**Kick-off memo: digital micro Vickers hardness tester**

Heat-treatment and plating shops want to check case depth and coatings themselves, instead of sending specimens out. We will build them a bench instrument that presses a diamond pyramid into a polished specimen with a set force, and measures the mark through its own microscope. Plan for 400 a year.

What it must do:
- Eight forces: 10, 25, 50, 100, 200, 300, 500 and 1000 gf, each within 1%.
- The diamond lands at 15 to 70 µm/s, as the test standard asks. The full force is then held for 10 to 30 s.
- The mark comes into the field of view without anyone moving the specimen. Diagonals up to 150 µm are read in steps of 0.05 µm or finer.
- Specimens are up to 90 mm tall and 3 kg. We must reach a point 90 mm in from the edge of a plate.
- The test point can be chosen over 20 x 20 mm, read to 0.01 mm.

Where it stands:
- On a workshop laboratory bench that may slope by 1°, under a shelf 600 mm above it.
- It must not tip at 10°. Two people carry it, so 40 kg at most.

What it must fit:
- Our stock diamonds, with a plain shank 3 mm in diameter and 6 long.
- Objectives with the RMS thread (20.32 mm) and 33 mm parfocal length.
- 230 V through a standard C13 cord, and a nine-pin serial line to the laboratory's computer.
- Some buyers will add a camera later, on a 30 mm tube. The shelf limit doesn't apply to them.

Works cost: 3,500 euros at most. We are a precision machine shop. There are 10,000 euros for tooling in all, and two fitters to assemble and adjust every machine.

# The design

**1. The smallest force sets the rules**

The largest force is only 9.8 N, so strength is easy. One per cent of 10 gf is 0.1 gf, or 0.001 N, and any friction in the load path can exceed that. The other load cases are a 3 kg specimen, a sloping bench and shocks in transport.

**2. Six small weights on a 5:1 lever**

- A force motor with a load cell would have to resolve 0.1 gf in 1000 gf, one part in 10,000. That costs too much for this budget.
- Weights directly above the diamond need five times the brass. At the diameters chosen here the stack grows from 35 to 175 mm. It can't start lower than about 444 mm above the bench, over the microscope's fold mirror, so it would pass the 600 mm shelf.
- A lever with arms of 26 and 130 mm needs 195 g of brass and a 3 g rod: 5 x 198 + 10 gf from the bare lever = 1000 gf.

A dial lowers a stepped cup by 3.6 mm a place. The first step leaves the rod hanging on the lever, and each later one leaves one more weight on the rod.

**3. Nothing slides between weights and diamond**

At the 26 mm arm, 0.1 gf is 0.025 N mm, less than I would trust to a greased bearing. The lever therefore turns on four crossed strips of 0.05 mm spring steel. Push rod and spindle each hang between two foil leaves.

At 1 kgf the push rod's reaction, less the hanging weights and the lever's own 351 g, lifts the pivot with 9.75 - 1.94 - 3.44 = 4.4 N. The two upright strips, 12 mm free and 14 wide, buckle at about 15 N. Guard pins with 0.25 mm of play catch the lever in a shock.

Brass masses bring the lever's centre of mass level with its pivot, so that slope hardly changes the force.

**4. A cam lands the diamond and then lets go**

A 1 rpm gear motor lowers the lever's far end. During landing the cam falls 1.15 mm in 5 s, and the push rod hangs on the near edge of the contact screw's foot, 23 mm from the pivot, so 1.15 / 5 x 23 / 180 gives 29 µm/s at the diamond. Only the 19 g of rod and spindle arrive first; the lever follows at about 5 µm/s. The cam then leaves the roller, so gravity alone holds the force. An optical sensor sees the lever stand still and starts the dwell.

**5. Diamond and objectives share one circle**

Sliding the specimen from diamond to microscope would mean repeating a move of about 40 mm to microns, with 3 kg on the slide. Instead a turret carries the diamond, a 40x and a 10x objective on a 28 mm radius, with the objectives 90° to either side of the diamond. It turns in two preloaded 6901 bearings. A sprung roller locates it in V notches at 53 mm radius, so an error at the notch is about halved at the diamond.

**6. Force goes round the light**

Load and light need the same vertical axis. A fold mirror sits on it, and an aluminium stirrup carries the force round the mirror. One block holds mirror, lamp splitter and camera splitter.

**7. A lift that doesn't shake**

A motor lift would spend money on something a hand does well. A spoked wheel turns a bronze nut on a Tr38x3 screw; 1 mm at the spokes' ends moves the stage by 3 / (2π x 77) = 0.006 mm. The screw runs in a slit, tapered bronze bush that is drawn up to 0.004 mm of play. Above it, two ball slides follow 25 mm micrometer heads, with springs against backlash.

**8. Two lines and an encoder instead of a camera**

A camera and its software would raise the cost of every machine, though only some buyers want them. The eyepiece has two lines that open by 8 mm, moved by a 0.5 mm thread with 400 counts a turn. At about 38x that is 210 µm, in steps of 0.5 / 400 / 38 = 0.033 µm. The eyepiece turns by 90° for the second diagonal. A capped 30 mm port serves a later camera.

**9. One hollow aluminium casting**

The frame weighs about 18 kg in A356 with 12 mm walls. In iron, even at 8 mm, it would weigh about 32 kg, and with 15 kg of contents the tester would reach 47 kg. A die-casting tool is far beyond the tooling money; a sand pattern and core box cost far less, but have yet to be quoted.

**Making, at 400 a year**

- Frame: sand cast on its side, parted on its middle plane with 1° of draft and 4 mm of stock on machined seats; then milled, drilled and painted.
- Covers, clamps, foils and the 6 mm head plate: laser cut from flat stock. Sheet brackets are also bent.
- Screws, shafts, weights, cup, eyepiece tube: turned, with related seats in one chucking.
- Stage plates, lever parts, optics block, panel: milled. Pilots and dowels repeat the alignment, which saves fitters' time.
- Both cams and the index plate: nitriding steel, because rollers or balls run on them.

**Bought**

Diamond, objectives, glass, bearings, ball ways, miniature rail, micrometer heads, motors, belt, encoder, sensors, display, keypad, 12 V supply, connectors and fasteners.

**Assembly**

1. Feet into the frame; the lift, built on the bench, from below.
2. Head plate with pillars through the top, then optics block, bridge with push rod, and turret seat.
3. Turret disc with spindle from below; turret motor and belt.
4. Dial, weight carrier, weights and load motor.
5. Lamp and the head's wiring.
6. Only then the lever on its foil pivot, so that nobody wires around it.
7. Eyepiece, stage and panel.
8. Rear cover with its electrics. Each machine is then trimmed on a load cell, before the remaining covers go on.

**Check against the brief, its limits in brackets**

- Forces within 1%: to be tested. At 10 gf, 0.01 mm of focus error costs an estimated 0.05 gf and 1° of slope up to 0.05 gf. Together they use the whole tolerance, so the feet should be levelled for that step.
- Landing speed: met, 29 µm/s (15 to 70), as long as focus and stirrup gap together are set to within 0.03 mm. A landing later than that would fall on the cam's slow ramp.
- Hold of 10 to 30 s: to be tested; the cam stands clear, so the mechanism sets no upper limit.
- Mark in the field of view: to be tested. The field is 14 / 38 = 0.37 mm wide, and screws centre each objective.
- Diagonals: met, 210 µm (150) in 0.033 µm steps (0.05). Magnification is about 5% under its name and is calibrated on a glass scale.
- Specimen height: met, 110 mm (90). Specimens under 1 mm thick need packing.
- Specimen mass: to be tested. The lift locks itself and can't sink, but a mass off centre tilts the screw within its bush's play.
- Reach: met, 104 mm (90) at the height of the test. The throat is 124 mm deep lower down, but its upper curve takes 20.
- Test point: met, 25 x 25 mm (20 x 20), read to 0.01 (0.01).
- Shelf: met, 545 mm (600).
- Mass: met, 33 kg (40).
- Tipping: to be tested; estimated at 14° (10°) with the feet 134 mm apart.
- Diamonds, objectives, mains and serial line: met, by a chuck for the 3 x 6 mm shank, an RMS thread 33 mm above focus, a C14 inlet and a nine-pin D socket.
- Camera: to be tested. In a plain bore a 30 mm tube could turn and lift out, so an M4 set screw in the port's front wall, which is 9 mm thick there, clamps it against the rear wall. The adapter must bring its own relay lens.
- Cost: not costed. Weights, hand lift and eyepiece reading serve it. Before release, parts and hours must be priced (3,500 euros), and all tooling (10,000).
- Two fitters: not shown. Each would finish 200 a year, nearly one every working day, so assembly and trimming must be timed.

Open weak spots: the diamond clears the focal plane by only 0.2 mm, so rough specimens are a risk to it. Buyers have to be asked how uneven theirs are; a wider gap needs a new load cam. Changing the lamp means unsoldering it; a plug-in lamp isn't in the model yet. The lever must be locked with its transit screw when the tester is shipped.

design.py (build123d, millimetres) builds the pieces and their assembly, and ends with product, the parts list, where each made piece names the folder of its shop programs. Its other words: bodies: what moves as one, the first standing still; joins: how the copies of a body hold; joints: a tree, each at 0 in the pose drawn; flexible: thin and springy; stops: copies that meet at the end of a range; couples: gears, screws, belts and cables; followers: pushed along until they touch; springs: their two ends; order: each copy with the way it comes from, and how far; show: about six seconds of the product at work; in_place: wound, tied or threaded where it sits; carries: the load of its use; yearly: how many are made in a year; spec: the ratings, loads, sizes and flows of such a product; lead: screwed in along its way; aside: pushed off its place meanwhile; drives: what moves each axis; tools: tool points with their payload; harnesses: wires and cables with their ends, holds and runs, cut to length. Part 1 of 7:

FILE: design.py
"""Digital micro Vickers hardness tester, 10 to 1000 gf. The test axis is z; the nose points to -x, the operator's right is -y."""
import functools
from math import asin, atan, copysign, cos, degrees, pi, radians, sin, tan

from build123d import *


X, Y, Z = Vector(1, 0, 0), Vector(0, 1, 0), Vector(0, 0, 1)
CUT, HERE, FLIP = Mode.SUBTRACT, Location(), Rot(180, 0, 0)
PITCH = {2: 0.4, 2.5: 0.45, 3: 0.5, 4: 0.7, 5: 0.8, 6: 1, 8: 1.25, 10: 1.5, 12: 1.75}
CLEAR = {2: 2.4, 2.5: 2.9, 3: 3.4, 4: 4.5, 5: 5.5, 6: 6.6}
KEY = {2.5: 2, 3: 2.5, 4: 3, 5: 4, 6: 5}  # hexagon sockets, ISO 4762
SINK_D = 6.72  # ISO 10642 M3
PRESS, RUN = 0.03, 0.05  # a shaft's oversize in a press fit, and its undersize in a running fit
DIAL_PRESS = 0.07  # the dial bush in the frame
GRIP = 0.02  # how much smaller a seat is than the bought ring or pin that it holds
DOWEL_D, DOWEL_L, LONG_DOWEL_L = 3, 10, 16  # ISO 2338, pressed into one piece and a push fit in the other
DOWEL_SLOT = (5, 3.02)  # for the second dowel of a wide pair, so that their distance may stray
GLUE = 0.1  # how much larger a seat is than the lens, magnet or plunger that is cemented in it


def polar(radius, angle, z=0):
    return Vector(radius * cos(radians(angle)), radius * sin(radians(angle)), z)


def span(size, middle=0):
    return middle - size / 2, middle + size / 2


def grid(xs, ys, z=0):
    return [Vector(x, y, z) for x in xs for y in ys]


def at(origin, z_dir=Z, x_dir=None):
    """The place of a piece whose own z points along z_dir."""
    return Location(Plane(origin=origin, x_dir=x_dir, z_dir=z_dir))


def on(place, points, z=0):
    """Points of a pattern, raised by z, as they lie when the pattern stands at place."""
    place = place if isinstance(place, Location) else Pos(place)
    return [(place * Pos(Vector(p) + Z * z)).position for p in points]


# Frame
WIDTH, EDGE_R = 184, 6
SIDE = WIDTH / 2
WALL, STOCK = 12, 4  # wall, and what is milled off the casting's seats
DRAFT = 1  # from the parting at y = 0
NOSE_X, THROAT_X, REAR_X = -276, 125, 273
BOTTOM_Z, NOSE_Z, HEAD_Z, TOP_Z = 10, 62, 397, 543
FLOOR_Z, CEILING_Z, ROOM_R, ROOT_R = BOTTOM_Z + WALL, 533, 6, 3  # the cored room, its corners, and the roots of what stands in it
NOSE_SLOPE, KNEE_X = 22, -74
FRAME_SIDE = [  # x, z, corner radius; top and bottom are milled off
    (NOSE_X, 0), (190, 0), (REAR_X, 22, 50), (REAR_X, 405, 900), (264, 530, 62), (150, 565), (-66, 565), (-117, HEAD_Z, 48),
    (THROAT_X, HEAD_Z, 100), (THROAT_X, 175, 120), (KNEE_X, NOSE_Z + (KNEE_X - NOSE_X) * tan(radians(NOSE_SLOPE)), 180), (NOSE_X, NOSE_Z, 7)]
BROW = [(460, -93, 34.5), (552, -85.5, 28.5)]  # raised centre of the brow: z, x of its face, half its width
BROW_FLANK, BROW_R, BROW_BLEND = (24, 16), 4, 5
FEET, FOOT_D, FOOT_RIM, FOOT_L, FOOT_PAD = grid((-246, 198), (-67, 67)), 26, (1, 7.5), 30, (20, 3)
RIB_XS, RIB_ZS, RIB_T, RIB_H, RIB_L = (-60, 60), (210, 300), 10, 12, 170
PORT_X, PORT_D, CAP_D, CAP_T = -63, 30, 35, 2
CAP_L, CAP_BORE, CAP_GRIP, PORT_DEPTH, CAMERA_WAY = 10, 27.4, 0.1, 22, (18, 46)  # the camera's adapter brings its own relay lens
CAP_SKIRT_D, CAP_BEAD, CAP_SLIT, CAP_NECK_D, CAP_NAIL = 29.7, 3, 2.5, 31.4, 1.1  # four springy fingers, and a nail's way under the rim
PORT_SCREW, PORT_SCREW_Z, PORT_SCREW_BACK = (4, 8), TOP_Z - 6, 0.6  # clamps a camera's tube against the port's rear wall, and stands back from the cap
OPENING_R = 12

# Covers
TOP_COVER_X, TOP_COVER_T, TOP_COVER_Z = (-45, 200), 2, 541
TOP_COVER, TOP_COVER_R = (TOP_COVER_X[0] + 0.3, TOP_COVER_X[1] - 0.3), 1
TOP_SCREWS = grid((-37, 190), (-83, 83))
TOP_OPENING = (-41, 191, 72)  # x from, x to, half width
COVER_T = 1.5  # rear and bottom
BOTTOM_COVER, BOTTOM_OPENING = (-228, 178, 80), (-218, 168, 67)
BOTTOM_SCREWS = grid((-205, -25, 155), (-74, 74))
BOTTOM_COVER_R, INLET_VENTS, INLET_VENT = 8, grid(range(93, 148, 9), [0]), (3, 60)
REAR_COVER, REAR_OPENING = (146, 290), (120, 266)
REAR = at((REAR_X - 2.5, 0, 220), X, Y)  # inner face of the rear cover
REAR_SCREWS = grid((-66.5, 66.5), (-130, 0, 130))

# Electrics on the rear cover: the inlet and the supply's terminals lie under the board's mains corner, the serial socket under its signal side
INLET_AT, SERIAL_AT, EARTH_AT, SUPPLY_AT, BOARD_AT = Vector(26, -98), Vector(-30, -112), Vector(-14, -82), Vector(2, -36), Vector(0, 62)
INLET_SCREWS, SERIAL_SCREWS, SUPPLY_SCREWS = grid((-20, 20), [0]), grid((-12.5, 12.5), [0]), grid((-27.5, 27.5), [0])
SUPPLY_THREAD_L, M3_WASHER = 2, (7, 3.2, 0.5)  # a screw that entered the supply any deeper could touch live parts
INLET_CUT, SERIAL_CUT, CUT_R = (27.5, 47.5), (18.5, 11), 2  # IEC 60320 C14 inlet with switch; nine-pin D socket, mounted from behind
SERIAL, SERIAL_NUT_L, JACK_STUD = REAR * Pos(SERIAL_AT - Z), 3.5, 5.5
SERIAL_PINS = grid([2.77 * (2 - k) for k in range(5)], [1.42]) + grid([2.77 * (1.5 - k) for k in range(4)], [-1.42])  # IEC 60807-3, contacts 1 to 9
SERIAL_BACK, SOLDER_CUP = 5, (1.7, 3)
INLET = REAR * Pos(INLET_AT + Z * COVER_T)
INLET_PINS, SWITCH_TABS = [*grid((-7, 7), [-15.5]), Vector(0, -11.5)], grid((-4, 4), (10.5, 17.5))  # IEC 60320: live (left from outside; fused), neutral, earth; in and out of each pole
INLET_BACK, TAB = 24, (0.8, 4.8, 7.5)  # IEC 61210 tabs
SUPPLY_PITCH, SUPPLY_SEAT = 7.62, 15
SUPPLY_TERMINALS = grid([32], [SUPPLY_PITCH * k for k in range(-2, 3)], SUPPLY_SEAT)  # M3: live, neutral, earth, minus, plus
OUTLET_VENTS, OUTLET_VENT = grid((-18, 18), range(58, 107, 8)), (30, 2.5)
BOARD_SIZE, BOARD_R, BOARD_T, STANDOFF_L, STANDOFF_D = (100, 120), 2, 1.6, 10, 4.2
BOARD_SCREWS = grid((-45, 45), (-55, 55))
PLUGS = {"lamp": (-33, 52), "turret motor": (-20, 52), "home sensor": (-5, 52), "cam switch": (7.5, 52), "lever sensor": (20, 52), "dial sensor": (32.5, 52), "eyepiece": (43, 36),
         "serial": (43, -38), "keypad": (26, -52), "display": (2, -52), "12 V": (-16, -52), "mains": (-42, -36), "load motor": (-44, -12)}  # connectors of the control board
TAG_D, TAG_T, TAG_BARREL, TAG_SLEEVE, LOCK_WASHER_T, M4_NUT = 8, 0.75, 3.3, (7, 17), 0.9, (4, 7, 3.2)  # crimp ring terminal M4; DIN 127 B; ISO 4032
EARTH_STUD, CLINCH_STUD = REAR * Pos(EARTH_AT) * Rot(0, 180, 0), (4, 18)  # clinched, so that it can't be undone from outside
FRAME_EARTH, TOOTH_WASHER = Vector(186, -33), (8, 4.3, 1)  # on the frame's floor; DIN 6798 A, pressed
EARTH_NUT_ZS = [TOOTH_WASHER[2] + k * (M4_NUT[2] + LOCK_WASHER_T) + tags * TAG_T for k, tags in enumerate((0, 1, 3))]  # one holds the serrated washer, one the inlet's earth alone, one the two bonding wires

# Panel; its own x runs up the nose
PANEL_X, PANEL_SIZE, PANEL_RIM, PANEL_PROUD = -160.5, (148, 139), 5, 1.5
PANEL = Pos(PANEL_X, 0, NOSE_Z + (PANEL_X - NOSE_X) * tan(radians(NOSE_SLOPE))) * Rot(0, -NOSE_SLOPE, 0)
PANEL_SUNK, PANEL_PAD, PANEL_PAD_R, PANEL_OPENING = 8.5, 15.5, 8, (-62, 68, 52)
PANEL_SCREWS = grid((-50, 50), (-58, 58))
PANEL_BEVEL, WINDOW_BEVEL = 1, 1.8
KEYPAD_X, KEYPAD_SIZE, KEY_D, KEY_ROW, KEY_PITCH = -31.5, (70, 113), 12.5, 18, 17
TAIL_X = KEYPAD_X + 25
DISPLAY_X, WINDOW, WINDOW_DEPTH = 35, (31, 76), 2.4
DISPLAY_SCREWS, DISPLAY_SPACER = grid((-27.5, 27.5), (-46.5, 46.5)), 3
DISPLAY_ROOM, TAIL_SLOT = (43, 100), (5, 26)
XH_7, XH_8, PH_3, ZIF_8, HEADER_WALL = (20, 5.9, 5.2), (22.5, 5.9, 5.2), (8, 4.7, 4.7), (23.2, 1.5, 3.5), 0.5  # mouths of JST headers and of the tail's socket: width, height, depth
DISPLAY_HEADER = at((-10, -16, -BOARD_T - HEADER_WALL - XH_7[1] / 2), X, Y)  # on its back, open to the rear
ADAPTER_X, ADAPTER_SIZE, ADAPTER_SCREWS = -38, (24, 48), grid([0], (-21, 21))  # it takes the keypad's tail
ADAPTER_Z, ADAPTER_PLAY, ADAPTER_RELIEF = 1 - PANEL_SUNK, 0.6, (21, 28, 2.5)  # its seat in the panel's back, and the room under its solder pins
TAIL_SOCKET, KEYS_HEADER = at((11, 0, -BOARD_T - HEADER_WALL - ZIF_8[1] / 2), X, Y), at((-7, 0, -BOARD_T - 3 * HEADER_WALL - XH_8[2]), -Z, Y)
SCREEN, SCREEN_Z = (25, 70), 8

# Lift
LIFT_D, LIFT_PITCH, LIFT_DEPTH = 38, 3, 1.75  # ISO 2904 Tr38x3
SCREW_ROOT_W, NUT_ROOT_W = 0.96, 1.15
LIFT_DOWN, LIFT_UP = 57, 52
HUB_D, WHEEL_Z, WHEEL_T = 73, 184, 14
SPOKE_D, SPOKE_SEAT, SPOKE_STUD, SPOKE_REACH, SPOKE_ANGLES = 9, 35.5, 7.5, 77, (0, 90, 180, 270)
WHEEL = Pos(0, 0, WHEEL_Z) * Rot(0, 0, 14)
GUIDE_D = 74
GUIDE_FLANGE_D, GUIDE_FOOT_Z, GUIDE_Z, KEY_Z = 98, 128, 134, 150
GUIDE_TAIL_D, GUIDE_TAIL_Z = 66, 105
BUSH_D, BUSH_TAPER, BUSH_L, BUSH_FLANGE_T, BUSH_SLIT, BUSH_KEY_HOLE = 47, 1 / 20, 57, 4, 4.5, 10.5  # from the guide's tail upward
BUSH_FILM, BUSH_SHIM_T = 0.004, 1  # the play to which the slit bush is drawn up; 0.1 off the shim closes it by 0.005
BUSH_SCREWS = [polar(28.5, a) for a in (0, 120, 240)]
KEY_TIP, KEY_SEAT, KEY_SLOT, LIFT_BOSS_D, LIFT_BOSS = 15.3, 32.5, 1.5, 106, 34
KEY_POINT, KEY_HEAD_D, KEY_HEAD_H = 4.5, 11, 4
GUIDE_SCREWS = [polar(43, a) for a in (0, 120, 240)]
THRUST_BORE, THRUST_D, THRUST_H = 45, 65, 14  # bearing 51109
THRUST_CLEAR, THRUST_R, THRUST_BALL, THRUST_BALLS = 47, 0.6, 7.938, 19  # its housing washer's bore, the washers' corners, its balls
NUT_Z, NUT_L, KEYWAY_W, KEYWAY_FLOOR = 178, 18, 6, 15
NUT_SKIRT_D, NUT_SKIRT_L, NUT_GROOVE_D, NUT_GROOVE_W = 44.5, 14.5, 41.5, 3
KEEPER, KEEPER_Z, KEEPER_ANGLES = (4, 16), 166.8, (0, 120)  # dog-point screws in the nut's groove keep the wheel down
SCREW_Z, LIFT_L, LIFT_TURNS = 70, 197, 61
KEYWAY_ENDS = KEY_Z - LIFT_UP - SCREW_Z, KEY_Z + LIFT_DOWN - SCREW_Z
LIFT_RELIEF = LIFT_TURNS * LIFT_PITCH - 2
NUT_START = (SCREW_Z + LIFT_PITCH / 2 - NUT_Z) % LIFT_PITCH  # where the nut's groove crosses +x
SPIGOT_D, SPIGOT_L, SPIGOT_CLAMP, SPIGOT_COLLAR = 20, 18, 6, 3
SPIGOT_SCREWS = [polar(6, a) for a in (90, 210, 330)]

# Stage
STAGE, STAGE_TRAVEL = 100, 12.5
BASE_Z, MIDDLE_Z, TABLE_Z, STAGE_TOP_Z = SCREW_Z + LIFT_L + SPIGOT_COLLAR, 283, 297, 304  # undersides of the three webs, and the top
CLAMP_HOLES = grid((-30, 30), (-30, 30))
WAY_AT, WAY_W, WAY_H, WAY_L, WAY_GAP = 35, 9, 8, 95, 0.5
WAY_SCREWS = grid((-36, 0, 36), [5.7], 0.5)
WAY_ENDS = [at((s * WAY_L / 2, 4.5, 0), X * s) for s in (-1, 1)]  # their screws keep the cage in
PRELOAD_SCREWS = grid((-36, 0, 36), [STAGE / 2])  # they press one rail of each slide onto its balls
TABLE_EDGE = 0.6
LUG_X, LUG_W, STAGE_SPRING_L = (STAGE_TRAVEL - STAGE / 2, -31.5), 9, 64  # each slide's spring bears on a lug, which is also its stop
CHANNEL_WS, CHANNEL_R = (13.6, 7, 12), 2.2  # at the lug, along the spring, at its seat
SPRING_SEATS = [at(axis * LUG_X[1] + Z * (z - WAY_H / 2), axis) for axis, z in ((Y, MIDDLE_Z), (X, TABLE_Z))]

# Micrometer heads; z from the spindle's tip at mid travel, y up
MIC_DROP, MIC_SPINDLE, MIC_STEM, MIC_STEP, MIC_REACH = 9.5, 6, 9.5, 15, 30
MICS = Y_MIC, X_MIC = at((0, -STAGE / 2, MIDDLE_Z - MIC_DROP), -Y, X), at((-STAGE / 2, 0, TABLE_Z - MIC_DROP), -X, -Y)
MIC_BRACKET, MIC_ARM_Y, MIC_COUNTERBORE = (25, 20), 3.8, 5.3
MIC_SCREWS, MIC_CLAMP = grid((-9, 9), [6.5], MIC_STEP), Vector(0, -MIC_BRACKET[1] / 2, (MIC_STEP + MIC_REACH) / 2)
MIC_SLEEVE_D, THIMBLE_D, THIMBLE_ZS, KNURL_D, KNURL_ZS, RATCHET_D, MIC_L = 14, 17.5, (49, 55, 100), 18.5, (72, 88), 7.5, 104
MIC_NUT, THIMBLE_FLOOR = (54, 66), 79

# The stage's ball ways
Y_WAYS = [Pos(0, 0, MIDDLE_Z - WAY_H / 2) * Rot(0, 0, a) * Pos(0, WAY_AT) for a in (90, 270)]
X_WAYS = [Pos(0, 0, TABLE_Z - WAY_H / 2) * Rot(0, 0, a) * Pos(0, WAY_AT) for a in (0, 180)]
PRELOADS = [[w * at(p - Y * WAY_AT, Y) for p in PRELOAD_SCREWS] for w in (Y_WAYS[1], X_WAYS[0])]
RAILS = [Y_WAYS[0], *[w * FLIP for w in Y_WAYS], X_WAYS[1], *[w * FLIP for w in X_WAYS]]  # one on the base, two under and one on the middle, two under the top
GIB_RAILS = [Y_WAYS[1], X_WAYS[0]]  # screwed from below, so that they can be locked after preloading
GIB_SEAT = 2.3  # the plate under their screws' heads
GIB_SCREWS = [Vector(p.X, p.Y, -WAY_H / 2 - GIB_SEAT) for p in WAY_SCREWS]
ALL_RAILS = [GIB_RAILS[0], *RAILS, GIB_RAILS[1]]

# Head plate
LEDGE_Z, LEDGE_Y, PLATE_T, PLATE = 411, 54, 6, (-34, 186, 68)
DECK_Z = LEDGE_Z + PLATE_T
LEDGE_W, LEDGE_H, LEDGE_CUTTER = 16, 19, 63
PLATE_SCREWS = grid((-6, 158), (-61, 61))
PLATE_R, CUP_HOLE_D = 8, 30
BOND_AT = Vector(PLATE[1] - 6, -54)

# Cable clips and tie points; the cables run along their y
LOOM_D, LEAD_D, CLIP_W, CLIP_T, CLIP_GAP, CLIP_LEG, CLIP_END, M4_WASHER = 8, 5, 10, 1.2, 0.2, 8, 5, (9, 4.3, 0.8)
DECK_CLIPS = [at((x, y, DECK_Z), Z, Y) for x, y in ((97, -62), (178, -36))]
LEAD_CLIPS = [at((x, y, DECK_Z), Z, screw) for x, y, screw in ((24, -62, Y), (47, -33, -X), (176, 72, -Y))]  # eyepiece socket; home and lever sensor; load motor
GUIDE_CLIP = at((0, -55, GUIDE_FOOT_Z), -Z, Y)  # under the lift guide's flange, where it keeps the panel's wires from the lift screw
CLIPS = {f"{name}-{k + 1}": (place, d) for name, places, d in (("Deck clip", [*DECK_CLIPS, GUIDE_CLIP], LOOM_D), ("Lead clip", LEAD_CLIPS, LEAD_D)) for k, place in enumerate(places)}
CLIP_SCREWS = [place * Pos(d / 2 + CLIP_LEG, 0) for place, d in CLIPS.values()]
GUIDE_CLIP_SCREW = CLIP_SCREWS[len(DECK_CLIPS)].position - Z * GUIDE_Z
TIE_BASE, TIE_BOSS, TIE_WAY = (19, 1.6), (9, 4.4), (4, 1.6)  # self-adhesive mount: width and height
WALL_TIES = [at((x, side * (SIDE - WALL), z), Y * -side, (Y * side).cross(run)) for x, side, z, run in (
    (220, -1, 110, Z), (220, -1, 255, Z), (220, -1, 365, Z),  # the head plate's earth
    (-28, -1, 456, -Z),  # eyepiece socket
    (110, -1, 115, X), (185, -1, 155, Z),  # panel
    (72, 1, 464, X), (104, 1, 440, X),  # lamp; turret motor
    (225, 1, 340, -Z))]  # load motor
COVER_TIES = [REAR * at((-48, y), -Z, -X) for y in (-80, -15)]  # serial line
PANEL_TIE = PANEL * at((-15, -38, -PANEL_SUNK), -Z, Y)  # keypad
TIES = {f"Tie mount-{k + 1}": place for k, place in enumerate([*WALL_TIES, *COVER_TIES, PANEL_TIE])}
TIE_SLOT, TIE_BRIDGE = (3, 9), 4  # in the brackets a tie goes round the bridge between two slots

# Turret
TURRET_X, TURRET_D, TURRET_Z, TURRET_T = 28, 110, 379, 16
TURRET = Vector(TURRET_X, 0)
FOCUS_Z, TIP_GAP, SLEEVE_D, SLEEVE_Z = 357, 0.2, 14, 359
PARFOCAL, RMS_D, RMS_PITCH = 33, 20.32, 0.706  # RMS objective thread
OBJECTIVES = [polar(TURRET_X, a) for a in (270, 90)]  # 40x, 10x
DISC_TOP_Z, SHOULDER_Z = TURRET_Z + TURRET_T, FOCUS_Z + PARFOCAL
MOUNT_Z, MOUNT_D, MOUNT_BORE, MOUNT_FLANGE, MOUNT_T, MOUNT_H = 384, 28, 23, (35, 29), 2.5, 10.8
OBJECTIVE_SHIM = (22, 20.5, 0.3)  # picked to bring the focus to its gap below the diamond
MOUNT_SHOULDER = SHOULDER_Z + OBJECTIVE_SHIM[2] - MOUNT_Z
MOUNT_FLOAT, MOUNT_NECK_D, MOUNT_CONE, MOUNT_TOUCH = 0.3, 26.4, 30, 13.7  # two screws and a plunger bear on its cone, centre it and draw it up
CENTRING_Z, CENTRING_BALL, ADJUSTER, ADJUSTER_SEAT, ADJUSTER_SPOT = 387.5, 4, (3, 12), (4, 24), (5, 30)
CENTRING_TIP = MOUNT_TOUCH - CENTRING_BALL / 2 * (1 - cos(radians(MOUNT_CONE)))
THRUSTER = (5, 8)  # smooth ball plunger
ADJUSTERS = [at(p + Z * (CENTRING_Z - TURRET_Z), p.rotate(Axis.Z, a)) for p in OBJECTIVES for a in (-45, 45)]  # in the disc, from each objective's axis
THRUSTERS = [at(p + Z * (CENTRING_Z - TURRET_Z), p) * Pos(0, 0, -MOUNT_D / 2 - MOUNT_FLOAT) for p in OBJECTIVES]
DISC_SCREWS, DISC_SEAT, DISC_RIM, DISC_RIM_BORE = grid((-8, 8), (-6, 6)), 7, 3, 87
FLOOR_HOLE_D, FLOOR_HOLE_ZS = 113, (374, 410.5)
INDEX_Z, INDEX_T, INDEX_BORE, INDEX_HALF = DISC_TOP_Z + DISC_RIM, 4, 88, 102
NOTCH_R, NOTCH_FLANK, NOTCH_ROOT, NOTCH_ANGLES = 53, 30, 2.2, (-90, 0, 90)
INDEX_SCREWS = [polar(49.5, a) for a in (-79, -25, 25, 79)]
TURRET_SWING, TURRET_STOP, TURRET_STOP_AT, INDEX_LUG = 91, (4, 18), TURRET + X * 41, 11  # a pin in the head plate stops the index plate's lugs just past the outer stations
ROLLER, ROLLER_SHIM = (3, 10, 4), 1  # bearing 623
ROLLER_R = ROLLER[1] / 2
DETENT = Pos(TURRET_X + NOTCH_R + ROLLER_R / cos(radians(NOTCH_FLANK)), 0, INDEX_Z + 0.3 + ROLLER[2] / 2)  # the middle of the index roller
DETENT_T, DETENT_W, DETENT_L, DETENT_FOOT, DETENT_BEND = 0.6, 10, 44, 17, 2.5  # its leaf spring, which presses with 4.5 N
DETENT_SWING = 2  # degrees; the rim lifts it by 1.6
DETENT_LEG, DETENT_ARM_X, DETENT_ARM_TOP = (-17.5, -6.5), (-4, 6), 10
DETENT_ARM_SCREWS, DETENT_FOOT_SCREWS = grid([-DETENT_T / 2], (-9.3, -14.7)), grid((7, 13), [DETENT_T - DETENT_L])
DETENT_POST, DETENT_POST_SCREWS = ((-3, 23), (-DETENT_L - 9, -DETENT_L)), grid((1.5, 18.5), [-DETENT_L - 4.5], -DETENT_W / 2)
HOME_AT, HOME_GAP, HOME_SENSOR, HOME_NUT = polar(33, 20), 2, (8, 32), (8, 13, 4)  # home magnet and its sensor, M8 x 1
MAGNET_D, MAGNET_T = 6, 3
BEARING_TOP, SEAT_SCREWS, TURRET_BEARING = 30, grid([0], (-20, 20)), (12, 24, 6)  # bearing 6901
BEARING_NIP = 0.3  # the outer rings stand so far out of the seat, more than their widths stray, so that the cap always clamps them
SPACER_OFFSET = 0.1  # the inner spacer is the shorter by the pair's measured end play, 0.08 on average, and 0.02, which preloads them back to back with about 40 N
SEAT_H = BEARING_TOP - BEARING_NIP
SEAT_SIZE, SEAT_LIP, BEARING_CAP_T, BEARING_CAP_SCREWS = (29, 52), 2, 2, grid((-11, 11), (-11, 11))
SEAT_SUNK, SEAT_COUNTERBORE, SEAT_DOWELS = 5.5, 9.5, [Vector(-9, -20), Vector(9, 20)]
JOURNAL_GRIP = 0.005  # k5; the outer rings slide into their H7 bore
SPACER_L = BEARING_TOP - SEAT_LIP - 2 * TURRET_BEARING[2]
BELT_PITCH, BELT_TEETH, BELT_CENTRES, BELT_ANGLE, PULLEY_Z = 2, (60, 20), 58.6, 54, 458
BELT_L, BELT_W = 200, 6
PULLEY_L, PULLEY_SET = 16, 12.5
PULLEY_BORE, PULLEY_FLAT, SHAFT_FLANGE, SHAFT_NECK_D, SHAFT_PILOT, SHAFT_THREAD_L = 8, 3.5, (28, 8), 14.5, 3, 7
SHAFT_THREAD_Z = DECK_Z + BEARING_TOP + 0.5 - DISC_TOP_Z
STEPPER_AT = TURRET + polar(BELT_CENTRES, BELT_ANGLE)
STEPPER_Z, STEPPER_PITCH = 453, 31  # NEMA 17
STEPPER_SCREWS = grid(span(STEPPER_PITCH), span(STEPPER_PITCH))
TURRET_MOTOR = at(STEPPER_AT + Z * STEPPER_Z, Z, -X)  # its leads come out toward the left wall
STEPPER_T, STEPPER_WEB, STEPPER_FEET = 2, 25, grid([38], (-12, 12))
STEPPER_BRACKET_X, STEPPER_BRACKET_W, BELT_TAKE_UP = (-21, 47), 40, 3

# Leaves: nothing slides or rolls between the weights and the diamond
FOIL, LEAF_L, LEAF_EYE_D, LEAF_LEG = 0.05, 33, 9, 3
CLAMP_SIZE, CLAMP_T, CLAMP_SCREWS, CLAMP_THREAD_L = (7, 14), 2, grid([0], (-4, 4)), 6.7
LEAF_ROOT = LEAF_L - CLAMP_SIZE[0] / 2
LEAF_STUD, LEAF_HOLE, ROD_CLEAR, OVERTRAVEL = 3, 3.1, 0.3, 0.7
LEAF_DOWELS, LEAF_DOWEL_D, LEAF_TONGUE = grid((15, 27), [0]), 2.5, 4  # two dowels in a tongue between the legs hold each eye on the axis while its root is clamped

# Spindle
SPINDLE_Z, SPINDLE_LEAF_ZS, CROWN_Z, SPINDLE_TOP_Z = 367, (384.5, 398.5), 405.8, 407
SPINDLE_D, SPINDLE_COLLAR, SPINDLE_STUDS, CROWN_D, CROWN_R = 4, (7, 1), (6, 3.4), 2, 10
SPINDLE_PILOT, SPINDLE_DOWEL_L, SPINDLE_DOWEL_Z = (LEAF_HOLE - GRIP, 0.3), 20, TURRET_Z + 1  # a pilot fills each eye; the leaves' dowels go on into the turret disc
CHUCK_D, CHUCK_L, CHUCK_NECK_D, INDENTER_SHANK, INDENTER_SCREW = 7.5, 6, 5, (3, 6), (2, 2.5)
CHUCK_H, SPINDLE_SPAN = SPINDLE_LEAF_ZS[0] - FOIL - M3_WASHER[2] - SPINDLE_Z, SPINDLE_LEAF_ZS[1] - SPINDLE_LEAF_ZS[0]
PRESSURE_CAP, PRESSURE_HUB = (16, 1.5), (5, 5)
RETURN_D, RETURN_WIRE, RETURN_L, RETURN_ROOM_D = 5.6, 0.2, 4, 6.4
SPINDLE_BRACKET_NOSE, SPINDLE_POCKET, SLEEVE_THREAD_D, SLEEVE_MOUTH = 5, ((-8, 8), (-8, 38.5)), 12, 9.2
POCKET_Z, RETURN_Z = SPINDLE_LEAF_ZS[0] - FOIL - CLAMP_T, SPINDLE_LEAF_ZS[1] - SPINDLE_COLLAR[1] - RETURN_L
SPINDLE_ROOT = Rot(0, 0, 90) * Pos(LEAF_L, 0)

# Push rod and bridge
PILLARS, PILLAR_D, PILLAR_PILOT = grid([0], (-32, 32)), 14, (8, 2.5)
BRIDGE_Z, BRIDGE_T, BRIDGE_X, BRIDGE_W, BRIDGE_SUNK = 460, 26, (-37, 6), 78, 7
ROD_D, ROD_SPACERS, ROD_STUD, ROD_HEAD, ROD_CAP_D, ROD_CAP_LIP, TOMMY_HOLE = 5, (20, 15), 5.5, (8, 4), 10, (4.6, 1), (1.5, 10)
ROD_LEAF_ZS = BRIDGE_Z, BRIDGE_Z + ROD_SPACERS[0] + 2 * M3_WASHER[2]
ROD_Z, ROD_ROOT = ROD_LEAF_ZS[1] + FOIL + M3_WASHER[2], Rot(0, 0, 180) * Pos(LEAF_L, 0)
SPINDLE_DOWELS, ROD_DOWELS = [on(root * Pos(-LEAF_L, 0), LEAF_DOWELS) for root in (SPINDLE_ROOT, ROD_ROOT)]
ROD_DOWEL_L = 24  # through the bridge and both its leaves
STIRRUP_GAP, STIRRUP_TOP_Z = 0.1, BRIDGE_Z - FOIL - M3_WASHER[2] - ROD_SPACERS[1]
STIRRUP_Z = SPINDLE_TOP_Z + STIRRUP_GAP
STIRRUP_W, STIRRUP_T, STIRRUP_WINDOW, STIRRUP_SOLE, STIRRUP_FOOT, STIRRUP_BEAM, STIRRUP_BORE = 21.5, 6, 18, 15, 2.5, 6, 11
CONTACT_Z, CONTACT_PLAY = 508, 0.1  # the rod hangs on the contact screw's foot until the diamond has landed

# Lever and load motor
# 10 gf at the tip: lever 3.8, push rod 9.9 and spindle 9.1, less the spindle's spring 11.8 and the leaves and strips 1.0; 0.01 of error in focus changes it by 0.05 gf.
PIVOT_X, PIVOT_Z = -26, CONTACT_Z  # level with the contact and with the lever's centre of mass, so that the slope of the bench doesn't change the force
PIVOT = Vector(PIVOT_X, 0, PIVOT_Z)
STRIP_FREE, UPRIGHT_STRIP_YS, LEVEL_STRIP_YS = 12, (-28, 28), (-9, 9)  # two pairs of strips cross on the pivot's axis; the lever hangs from the upright pair
STRIP_CLAMP = (STRIP_FREE + CLAMP_SIZE[0]) / 2
STRIPS = [*[at(Y * y, X, -Z) for y in UPRIGHT_STRIP_YS], *[at(Y * y, Z, X) for y in LEVEL_STRIP_YS]]  # about the pivot; x and z point to the yoke
YOKE_CLAMPS, BLOCK_CLAMPS = [s * Pos(STRIP_CLAMP, 0, -FOIL / 2) * FLIP for s in STRIPS], [s * Pos(-STRIP_CLAMP, 0, FOIL / 2) for s in STRIPS]
STRIP_END = STRIP_FREE / 2 + CLAMP_SIZE[0]
PIVOT_PLAY = 0.25  # two guard pins on the axis stand free by so much; in a shock they catch the yoke while a strip that bows is still elastic
YOKE_W, YOKE_T, YOKE_H, YOKE_HEAD_W, YOKE_END_X, YOKE_CORNER, LEVER_SCREW_X, LEVER_DOWEL_X = 122, 14, 15, 38, -5, 3.2, 3.8, 10.5
PIVOT_BLOCK_W, PIVOT_ARCH, CHEEK_T, CHEEK_R = 89, 40, 5, 4
PIVOT_BLOCK_X, PIVOT_BASE_Z, PIVOT_BASE_T = (-STRIP_END, 20.5), BRIDGE_Z + BRIDGE_T - PIVOT_Z, 5
PIVOT_SCREWS, PIVOT_DOWELS = grid([17], (-20.5, 20.5)), grid([8], (-30, 30))
GUARD_PINS = [at(side * (PIVOT_BLOCK_W / 2 - CHEEK_T), side) for side in (-Y, Y)]
LEVER_Z, LEVER_RATIO, LEVER_W = 521, 5, 8
LEVER_HALF, LEVER_DROP, TAIL_HALF, CRANK_XS = 5, 8, 4, (34, 60)
CONTACT_FOOT, CONTACT_R, CONTACT_THREAD_Z, CONTACT_L = (6, 2), 8, 4, 23
BALANCE_L, BALANCE_YS, BALANCE_H, BALANCE_Z = 33.5, (46, YOKE_W / 2), 24, -2.3  # one on each end of the yoke
BALANCE_SCREWS = grid([YOKE_T], (-57, -50, 50, 57), -7)
TRIM, TRIM_SCREW_L, TRIM_THREAD_L, TRIM_NUT, TRIM_SET = at((YOKE_T, -12, 11), X), 40, 6, (14, 5), 12.5  # the nuts change the force by 0.24 gf a turn, and by 10 gf in all
TRANSIT_AT, TRANSIT_SCREW = Vector(66, 0, 517), (3, 16)  # for shipping it is screwed into the lever from the left, and its tip stands in the sensor bracket's hole
KNIFE_D, KNIFE_BORE, KNIFE_H, KNIFE_LAND, KNIFE_SEAT = 6, 4.5, 1.3, 0.3, 2
WEIGHT_X = PIVOT_X * (1 - LEVER_RATIO)
# The motor lowers the lever until the lever sensor sees it stand still: the full force is on, and the dwell begins. The cam runs on clear of the roller, waits, and turns back
# so that it meets the roller as the dwell ends. If the lever hasn't stopped at the end of the ramp, the test is refused.
CAM_X, CAM_R, CAM_FALL, CAM_END, MOTOR_Y = 154, 13.5, 4.2, 310, 25
CAM_LAW = ((0, 0), (5, 0), (25, 1.5), (55, 2.65), (CAM_END - 5, CAM_FALL), (CAM_END + 5, CAM_FALL), (355, 0), (360, 0))  # turn and fall: the diamond lands at 30 um/s, the lever follows at 5
CAM_HUB_D, CAM_HUB_Z, CAM_TRACK, CAM_SET, SHUTTER, SHUTTER_R, SHUTTER_HUB_R = 16, 4, (15, 20.5), 11, (6.5, 7.5), 20, 12
CAM_Z = LEVER_Z - ROLLER_R - CAM_R
LOAD_MOTOR = at((CAM_X, MOTOR_Y, CAM_Z), -Y, X)
MOTOR_EARS, MOTOR_FEET = grid((-30, 30), [0]), grid((-20, 20), [25])
BRACKET_T = 3  # motor and sensor bracket
MOTOR_BRACKET_W, MOTOR_BRACKET_H, MOTOR_BRACKET_FOOT = 70, CAM_Z - DECK_Z + 12, 33
SWITCH_ANGLE = 315
SWITCH = Rot(0, 0, SWITCH_ANGLE) * Pos(25, 0, BRACKET_T)
SWITCH_SCREWS, MOTOR_FACE = grid([0], (-8, 8)), at((0, 0, CAM_Z - DECK_Z), -Y, X)
SWITCH_THREADS = on(MOTOR_FACE * SWITCH, SWITCH_SCREWS)  # in the bracket
MOTOR_BRACKET_TIES = [at((25, -BRACKET_T, 44), -Y, X), at((25, 0, 18), Y, Z)]  # cam switch; lamp and turret motor
LEVER_SWING = degrees(atan(CAM_FALL / (CAM_X - PIVOT_X)))
STROKE = (-PIVOT_X - CONTACT_FOOT[0] / 2) * tan(radians(LEVER_SWING))

# Weights
FORCE_STEPS = (25, 50, 100, 100, 200, 500)  # gf at the tip; the bare lever gives 10 and the rod 15
WEIGHT_DS, WEIGHT_BORE, BRASS_DENSITY = (16, 20, 24, 28, 32, 36), 5, 0.0085
WEIGHT_CONE, WEIGHT_EDGE, WEIGHT_CLEAR = 1, 0.2, 0.8  # a parked weight centres itself on its cone, clear of the rod and of the cup's wall
WEIGHT_BEVELS = [sum(pi * (d - 2 * c / 3) * c * c / 2 for c in (WEIGHT_CONE, WEIGHT_EDGE)) for d in WEIGHT_DS]  # mm3
WEIGHT_TS = [round((f / LEVER_RATIO / BRASS_DENSITY + bevels) / (pi / 4 * (d * d - WEIGHT_BORE ** 2)), 2) for f, d, bevels in zip(FORCE_STEPS, WEIGHT_DS, WEIGHT_BEVELS)]
WEIGHT_GAP, HANG_GAP = 3.6, 0.1  # the upper button is set to its gap over the knife edge and locked, so the top weight hangs clear of its ledge through the lever's whole stroke
BUTTON_D, BUTTON_T, BUTTON_CONE = 10, 3, (5.6, 1)
CUP_D, CUP_Z, CUP_H, CUP_FLOOR, CUP_FLAT, CUP_SCREW_ZS = 44, 435, 71, 2, 21, (13.5, 22)
CUP_FOOT_D, CUP_FOOT_H, CUP_FLOOR_BORE = 18, 8.5, 6  # at the greatest forces its foot dips through the head plate
LEDGES = [CUP_FLOOR + BUTTON_T + (k + 1) * WEIGHT_GAP + sum(WEIGHT_TS[:k]) for k in range(6)]
CUP_BORES = [14.5, *[d + 2 * WEIGHT_CLEAR for d in WEIGHT_DS]]
CUP_LID_D, CUP_LID_T, CUP_LID_BORE, CUP_LID_SPIGOT, LID_SET_Z = 41, 2, 6, 5, CUP_H - 3
HANGER_D, HANGER_STUD = 3, 2
HANGER_SPAN, HANGER_THREAD = LEVER_Z + HANG_GAP - CUP_Z - CUP_FLOOR, (-2.5, 6.5)  # to the upper button's face, which its thread lets go 1 up or down
HANGER_SHOULDER, HANGER_L = [HANGER_SPAN + z for z in HANGER_THREAD]
CARRIER_T, RAIL_X, RAIL_Z, RAIL_L, BLOCK_Z, BLOCK_H = 8, 124, 467.5, 95, 480, 10  # miniature rail 9
CARRIER_Y = -CUP_FLAT - CARRIER_T
RAIL = at((RAIL_X, CARRIER_Y - BLOCK_H, RAIL_Z), Y, Z)
BLOCK = RAIL * Pos(BLOCK_Z - RAIL_Z, 0)
RAIL_SCREWS, BLOCK_SCREWS = grid((-40, -20, 40), [0]), grid((-5, 5), (-7.5, 7.5), BLOCK_H)
POST_W, POST_T, POST_H, BLOCK_SUNK, CUP_SUNK, CARRIER_FOOT_W = 32, 10, 100, 4.5, 3.2, 18
POST_HOLES = [Vector(0, POST_T / 2, RAIL_Z - DECK_Z + p.X) for p in RAIL_SCREWS]
POST_AT, POST_SCREWS = Vector(RAIL_X, CARRIER_Y - BLOCK_H - POST_T / 2), grid((-6, 6), [0])
POST_DOWELS, CARRIER_STOP = grid((-12.5, 12.5), [0]), Vector(8.5, POST_T / 2, 81.2)  # at 10 gf the carrier lies between its cam and this screw's head
TRANSIT_PARK = Vector(-9, 0, POST_H)  # where the transit screw is kept in use

# Force dial; its own z points out of the right wall
DIAL_X, DIAL_Z, DIAL_D, DIAL_L, DIAL_NUT_D, DIAL_NUT_Z = 56, 497, 44, 22, 20, 16
DIAL = at((DIAL_X, -SIDE, DIAL_Z), -Y, X)
DIAL_PLACES, DIAL_STEP, DIAL_GAP = 8, 30, 1
DIAL_COLLAR_D, DIAL_STUD = 16, 6  # the detent draws the collar against the bush
DETENT_GAP, DIAL_DIMPLE = 0.3, (2.4, 90)  # diameter and angle; it holds the weights up
DIAL_SWING, CARRIER_DROP = (DIAL_PLACES - 1) * DIAL_STEP, (DIAL_PLACES - 1) * WEIGHT_GAP
TICK_D, TICK_L, DIAL_GROOVE_Z, DIAL_GRIP_Z = 1.5, 5.5, 15, 16.5
TICKS = [polar((DIAL_D + TICK_D) / 2 - 0.2, 180 - k * DIAL_STEP, DIAL_GAP) for k in range(DIAL_PLACES)]
DIAL_SHAFT_D, DIAL_SHAFT, DIAL_BUSH_D, DIAL_BUSH_L = 8, (-76, 13), 32, 46
SELECTOR_Z, SELECTOR_LOW, DIAL_DETENT_R, DIAL_STOP_R = -62, 12.8, 12, 7.5
DIAL_FLAT, DIAL_SET_R, DIAL_SETS = 3.5, 14, ((165, -51), (345, 8))  # angle and place of the set screws in cam and dial
SELECTOR_T, SELECTOR_L, STOP_PIN, NUT_HOLES = 7.5, -DIAL_BUSH_L - DETENT_GAP - SELECTOR_Z, (4, 10), grid((-7, 7), [0])
SELECTOR_DIMPLES = [polar(DIAL_DETENT_R, 270 - k * DIAL_STEP, SELECTOR_L) for k in range(DIAL_PLACES)]
DIAL_PLUNGER_AT, STOP_PIN_AT = Vector(0, -DIAL_DETENT_R, -DIAL_BUSH_L), Vector(0, DIAL_STOP_R, -DIAL_BUSH_L)
PLUNGER_SEAT, STOP_PIN_PROUD = 13, 2.5
PLUNGER_BALL, PLUNGER_STROKE, PLUNGER_PROUD = 3, 0.9, 0.1
DIMPLE_LIFT = (DIAL_DIMPLE[0] / tan(radians(DIAL_DIMPLE[1] / 2)) + PLUNGER_BALL - PLUNGER_BALL / sin(radians(DIAL_DIMPLE[1] / 2))) / 2

PLUNGER_SET = PLUNGER_STROKE + PLUNGER_PROUD - DETENT_GAP - DIMPLE_LIFT  # in its dimple the ball is still pushed in so far, and presses with about 7 N
FOLLOWER_Z = DIAL_Z + SELECTOR_LOW + CARRIER_DROP
FOLLOWER_HOLE, CUP_HOLES = Vector(DIAL_X - WEIGHT_X, 0, FOLLOWER_Z - CUP_Z), [Vector(0, -CARRIER_T, z) for z in CUP_SCREW_ZS]  # in the carrier plate
BLOCK_HOLES = [Vector(RAIL_X - WEIGHT_X + p.Y, 0, BLOCK_Z - CUP_Z + p.X) for p in BLOCK_SCREWS]
SENSOR = at((DIAL_X, -9, DIAL_Z), -Y, X)
SENSOR_SCREWS, SENSOR_FEET = grid([11], (-5, 5)), grid((0, 12), [-12])
SENSOR_BRACKET_X, SENSOR_BRACKET_W, SENSOR_BRACKET_H, SENSOR_BRACKET_FOOT = -5, 22, TRANSIT_AT.Z - DECK_Z + 6, 21
SENSOR_HOLES = [Vector(p.X, 0, DIAL_Z - DECK_Z + p.Y) for p in SENSOR_SCREWS]
LEVER_SENSOR_SIZE, LEVER_SENSOR_SCREWS, LEVER_SENSOR_GAP = (10, 24, 9.5), grid([0], (9, 19)), 5
LEVER_SENSOR = at((DIAL_X + 2, SENSOR.position.Y + BRACKET_T, LEVER_Z - LEVER_DROP - LEVER_SENSOR_GAP), Y, X)  # it looks up at the lever, and doesn't touch it
SENSOR_HOLES += [Vector(p.X - DIAL_X, 0, p.Z - DECK_Z) for p in on(LEVER_SENSOR, LEVER_SENSOR_SCREWS)]
DIAL_HEADER = at((2, -16, BOARD_T + HEADER_WALL + PH_3[1] / 2), -Y, X)  # on the dial sensor, open downward
SENSOR_BRACKET_TIE = at((2, 0, 38), -Y, X)  # it keeps both sensors' cables from the belt

# Microscope; z of OPTIC runs from the fold mirror to the eye, x to the drum
MIRROR_Z, OPTIC_TILT = 427, 12
SIGHT = Vector(-cos(radians(OPTIC_TILT)), 0, sin(radians(OPTIC_TILT)))
OPTIC = at((0, 0, MIRROR_Z), SIGHT, -Y)
MIRROR_SLOPE = 45 + OPTIC_TILT / 2
MIRROR_BACK = Vector(sin(radians(MIRROR_SLOPE)), 0, cos(radians(MIRROR_SLOPE)))
MIRROR_AT = Z * MIRROR_Z
CUBE, CUBE_SEAT, CUBE_U, BEAM_D = 15, 21.3, 25, 10
CUBE_AT, SPLITTER_AT = MIRROR_AT + SIGHT * CUBE_U, MIRROR_AT + SIGHT * (PORT_X / SIGHT.X)
OPTICS_SCREWS, OPTICS_FOOT, OPTICS_W, OPTICS_NOSE_X, OPTICS_NOSE_W = grid([-24], (-17.5, 17.5)), 4, 24, -12.8, 16
OPTICS_FOOT_SIZE, MIRROR_SEAT, SPLITTER_SEAT = (16, 45), (-8.5, 9), (-10, 10)
TUBE_U, TUBE_END_U, TUBE_FLANGE_D, TUBE_FLANGE_T, TUBE_PILOT, TUBE_D = 96, 133, 40, 8, 26, 28
TUBE_BORE = 23.2  # standard eyepiece tube
TUBE_BOSS, DIAL_BOSS, BOSS_D = 16, 20, 46
TUBE_PILOT_L, TUBE_STOP_D, TUBE_STOP_U, EYEPIECE_SPIGOT_L = 8, 18, 10, 24
TUBE_SCREWS = [polar(16.7, a) for a in (30, 150, 270)]
GROOVE_U, GROOVE_R, SPIGOT_SEAT = 124, 10.3, 22
DRAG_RING, DRAG_GROOVE, DRAG_US = (20, 1.5), (20.75, 2), (114, 118.5)  # two O-rings hold the eyepiece where it is turned, with 350 N mm
LIMIT_PIN, LIMIT_ANGLES = (2, 4), (180 - 13.4, 270 + 13.4)  # a quarter turn between the two diagonals
BOX_SIZE, BACK_U, BOX_U, ROOF_U, FRONT_U = (64, 43), 134, 138, 152, 155
BOX_END = BOX_SIZE[0] / 2
BOX_SCREWS = grid((-28.5, 28.5), (-18.3, 18.3))
CARRIAGE_X, CARRIAGE_W, CARRIAGE_TRAVEL, CARRIAGE_SPRING_YS, CARRIAGE_SPRING_X = (-25, 21), 31, 2, (-11.8, 11.8), 11
LINE_SPAN, LINE_OVERRUN = 8, 0.4  # how far the lines open, and how far they cross for zeroing
LINE_OFFSET = LINE_SPAN / 4  # from its plate's centre: the carriage's line toward the drum, the slide's away from it, so that each stays in the other's window
SLIDE_X, SLIDE_W, SLIDE_TRAVEL, SLIDE_SPRING_X = (-10, 12), 18, (2 * LINE_OFFSET - LINE_SPAN, 2 * LINE_OFFSET + LINE_OVERRUN), -21
CARRIAGE_PLAY = 0.12  # between the box's roof and its back, along the line of sight
WAY_CORNER = 2.2  # of both pockets; carriage and slide are rounder, so that their end faces stop them
LINES_U, LINE_PLATE_D, LINE_PLATE_T, FIELD_D = 141, 16, 1.5, 14
DRUM_U, DRUM_D, HOUSING_START, HOUSING_END, DRUM_END, FINE_PITCH = 145, 33, 40, 71, 89, 0.5
DRUM = OPTIC * at((0, 0, DRUM_U), X, Y)  # its x is up
KNOB = OPTIC * at((0, 0, DRUM_U), -X, Y)
BUTTON_AT, DRUM_SET_AT, ENCODER_AT, HOUSING_FLAT, CABLE_SLEEVE_L = 61, 79, 43, 15.7, 11
STEM_D, STEM_THREAD, STEM_PITCH = 12, 10, 0.75
CAP_THREAD, OCULAR_THREAD, CAP_HOLES = 28, 24, grid((-9, 9), [0], 4)
JOURNAL_D, JOURNAL_AT, DRUM_SEAT_D, DRUM_SEAT_END, MEASURING_L, DRUM_THREAD_L = 8, 24, 6, 85, 22, 15
JOURNAL_DEPTH = 18.6  # leaves the drum's spindle end play; the slide's spring holds it against the cap
KNOB_SLEEVE_D, KNOB_SLEEVE_END, KNOB_D, KNOB_GRIP, HOUSING_NECK_D = 15, 44, 19, (54, 63), 26
BUTTON_THREAD, SLEEVE_THREAD, ENCODER_ROOM_D, ENCODER_CAP_T = 7, 6, 25, 4
KNOB_PIN_AT, KNOB_NECK_D, KNOB_THREAD = 41, 4.6, 6
MEASURING_STUD, STEM_STUD, KNOB_STUD, STEM_BORE = 4.5, 4.5, 4.5, 4.5
OCULAR_D, EYE_CUP_U, EYE_U = 30, 180, 195
EYE_CUP_D, EYE_CUP_HOLLOW = 32, ((27, 0), (25, 7), (FIELD_D, 9))  # diameter and depth
OCULAR_STUD, OCULAR_FLOOR, OCULAR_RUNOUT, LENS_STOP_D = FRONT_U - ROOF_U - 0.2, 1.5, 3.5, 18
DIOPTRE_THREAD, DIOPTRE_PITCH, DIOPTRE_TRAVEL = 24, 1, 2  # the eye cup focuses on the lines: 3 dioptres in to its stop, and out until it comes off
OCULAR_L = EYE_CUP_U - DIOPTRE_TRAVEL - FRONT_U
LENS_D, LENS_EDGE, LENS_BULGE, LENS_US, EYE_CUP_STUD = 20, 1.6, 2, (162.5, 175.7), 18  # the flats, which face away from each other
LENS_SEAT = LENS_EDGE + 0.4  # where the spacer meets the convex face
SOCKET = at((-28, -SIDE, 484), -Y, X)
SOCKET_SCREWS = grid((-11.1, 11.1), [0])
DIN_PINS, SOCKET_BACK = [polar(3.5, a) for a in (0, 270, 180, 315, 225)], 13  # IEC 60130-9, 180 degrees, contacts 1 to 5
PLUG_L, EYEPIECE_CABLE = 51, 2.6
BUTTON_L, BUTTON_LUGS = 6.5, grid([0], (-1.5, 1.5))
EYEPIECE_LEAD = [(-36, -156, 474), (-50, -150, 468), (-71, -128, 476), (-88, -100, 484), (-100, -72, 472), (-110, -40, 446), (-113, -10, 432), (-111, 14, 442), (-107, 14, 463),
                 (-104, -10, 479), (-99, -38, 481), (-97, -67, 473), (-104, -84, 452), (-122, -82, 431), (-139, -68, 419)]  # one loose turn round the tube takes up the eyepiece's quarter turn

# Illuminator; its own z points out of the left wall, its y is up
LAMP = at((CUBE_AT.X, SIDE, CUBE_AT.Z), Y, -X)
LAMP_TUBE_D, LAMP_NECK_D, LAMP_FLANGE_D, LAMP_FLANGE_T, LAMP_SCREWS = 22, 38, 50, 7, [polar(22, a) for a in (30, 150, 270)]
HOUSE_W, HOUSE_Y, HOUSE_Z, LID_Z, LID_T = 46, (-36, 30), 25, 69, 2
LAMP_COLLAR_D, LAMP_COLLAR_Z, CENTRING_NUT = 44, 16, (10, 4, 3)
HOUSE_WALL, HOUSE_FLOOR, HOUSE_SEAT = 4, 6, 30
LAMP_VENT, LAMP_VENT_ZS = (30, 2.5), [35 + 6.5 * k for k in range(5)]
LID_SCREWS = grid((-19, 19), (-32, 26))
CONDENSER_Z, HOLDER_Z, HOLDER_D, HOLDER_STUD, THUMB_Z = 14, 48, 14, 8, 61
LAMP_BORE, LAMP_REACH, APERTURE_D, APERTURE_L, FILTER_Z, FILTER = 16, 60, 9, 6, 3, (12.5, 2)
HOLDER_THREAD, HOLDER_BORE, HOLDER_FLOAT = 10, 5, 0.5
LAMP_CABLE, LAMP_SLEEVE_L, LAMP_SLEEVE_STUD, LAMP_LINER_D = 3.5, 3, 6, 4.8  # the sleeve lines the whole hole in the wall
LAMP_GLAND = at((25, SIDE, 446), Y)
LAMP_LOOP = [(-6, -22, 100), (-18, -58, 92), (-34, -48, 62), (-46, 4, 34)]  # it hangs free, so that the lid can be taken off with the lamp

# Turret motor, NEMA 17
STEPPER_SIDE, STEPPER_L, STEPPER_CORNER = 42.3, 34, 4.5
STEPPER_FRONT, STEPPER_REAR = 8, 9  # end caps
STEPPER_PILOT, STEPPER_PILOT_H, STEPPER_THREAD_L = 22, 2, 4.5
STEPPER_SHAFT, STEPPER_SHAFT_L, STEPPER_FLAT, STEPPER_FLAT_L = 5, 24, 4.5, 15
STEPPER_WIRE, STEPPER_OUTLET = 1.2, Vector(0, -STEPPER_SIDE / 2, STEPPER_REAR * 0.6 - STEPPER_L)

# Load motor
MOTOR_CAN, MOTOR_CAN_H, MOTOR_BOSS, MOTOR_BOSS_H = 49, 19, 12, 1.5
MOTOR_WIDTH, MOTOR_EAR_W, MOTOR_EAR_T, MOTOR_HOLE = 69, 9, 1, 4.2
MOTOR_SHAFT, MOTOR_SHAFT_L, MOTOR_FLAT, MOTOR_FLAT_L = 7, 15, 5.5, 10
MOTOR_LEADS = grid((-4, 0, 4), [-MOTOR_CAN / 2 - 4], 7 - MOTOR_CAN_H)  # common, lower, raise

# Springs: outside diameter, wire, fitted length
STAGE_SPRING, RETURN_SPRING = (6, 0.6, STAGE_SPRING_L), (RETURN_D, RETURN_WIRE, RETURN_L)
CARRIAGE_SPRING, SLIDE_SPRING = (3, 0.4, CARRIAGE_X[1] + CARRIAGE_TRAVEL - CARRIAGE_SPRING_X), (4, 0.3, SLIDE_X[0] - SLIDE_SPRING_X)


# Features that many pieces share

def outline(corners, plane=Plane.XY):
    """A sketch through corners (u, v) or (u, v, radius); a negative radius is a chamfer."""
    with BuildSketch(plane) as sketch:
        Polygon(*[c[:2] for c in corners], align=None)
        for u, v, radius in [c for c in corners if len(c) > 2]:
            corner = sketch.vertices().sort_by_distance((u, v, 0))[0]
            fillet(corner, radius) if radius > 0 else chamfer(corner, -radius)
    return sketch.sketch


def turned(*profile, mode=Mode.ADD):
    """Revolves a closed profile of (diameter, z) or (diameter, z, radius) about z."""
    revolve(outline([(d / 2, *rest) for d, *rest in profile], Plane.XZ), Axis.Z, mode=mode)


def ring(outside, bore, z0, z1, edge=0):
    turned(*[(d, z, -edge)[:3 if edge else 2] for d, z in ((bore, z0), (outside, z0), (outside, z1), (bore, z1))])


def stud(d, shoulder, tip, pitch=None):
    """The profile of an outside thread, from the relief at its shoulder to its chamfered tip."""
    lead = copysign(pitch or PITCH[d], tip - shoulder)
    core, relief = d - 1.5 * abs(lead), shoulder + copysign(max(1.25 * abs(lead), 1), lead)
    return (core, shoulder), (core, relief), (d, relief + 0.75 * lead), (d, tip - 0.75 * lead), (core, tip)


def slab(xs, ys, zs, radius=0, place=Location(), mode=Mode.ADD):
    """A block or pocket between the given limits, with its upright corners rounded."""
    corners = [(xs[i], ys[j], radius)[:3 if radius else 2] for i, j in ((0, 0), (1, 0), (1, 1), (0, 1))]
    plane = Plane(place).offset(zs[0])
    extrude(outline(corners, plane), zs[1] - zs[0], dir=plane.z_dir, mode=mode)


def across(corners, y0, y1, mode=Mode.ADD):
    """Extrudes a side outline of (x, z) from y0 to y1."""
    extrude(outline(corners, Plane.XZ.offset(-y0)), y1 - y0, dir=Y, mode=mode)


def lengthwise(corners, x0, x1):
    """Extrudes an end outline of (y, z) from x0 to x1."""
    extrude(outline(corners, Plane.YZ.offset(x0)), x1 - x0, dir=X)


def pins(places, along, d, length, mode=Mode.ADD):
    with Locations(*[at(p, along) for p in places]):
        Cylinder(d / 2, length, align=(Align.CENTER, Align.CENTER, Align.MIN), mode=mode)


def holes(places, along, d, depth):
    pins(places, along, d, depth, CUT)


def tapped(places, along, d, depth, pitch=None):
    """Blind threads, drilled a pitch and a half deeper."""
    pitch = pitch or PITCH[d]
    holes(places, along, d, depth)
    holes(places, along, d - pitch, depth + 1.5 * pitch)


def reamed(places, along, d, depth):
    """Blind seats, drilled a little deeper."""
    holes(places, along, d, depth)
    holes(places, along, round(d - 0.2, 1), depth + 0.6)


def dowel_slot(first, second, depth):
    """The seat of a pair's second dowel, which points at the first."""
    with BuildSketch(Plane(second, second - first, Z)) as slot:
        SlotOverall(*DOWEL_SLOT)
    extrude(slot.sketch, depth, mode=CUT)


def sinks(places, along, d, angle=90):
    with Locations(*[at(p, along) for p in places]):
        Cone(d / 2, 0, d / 2 / tan(radians(angle / 2)), align=(Align.CENTER, Align.CENTER, Align.MIN), mode=CUT)
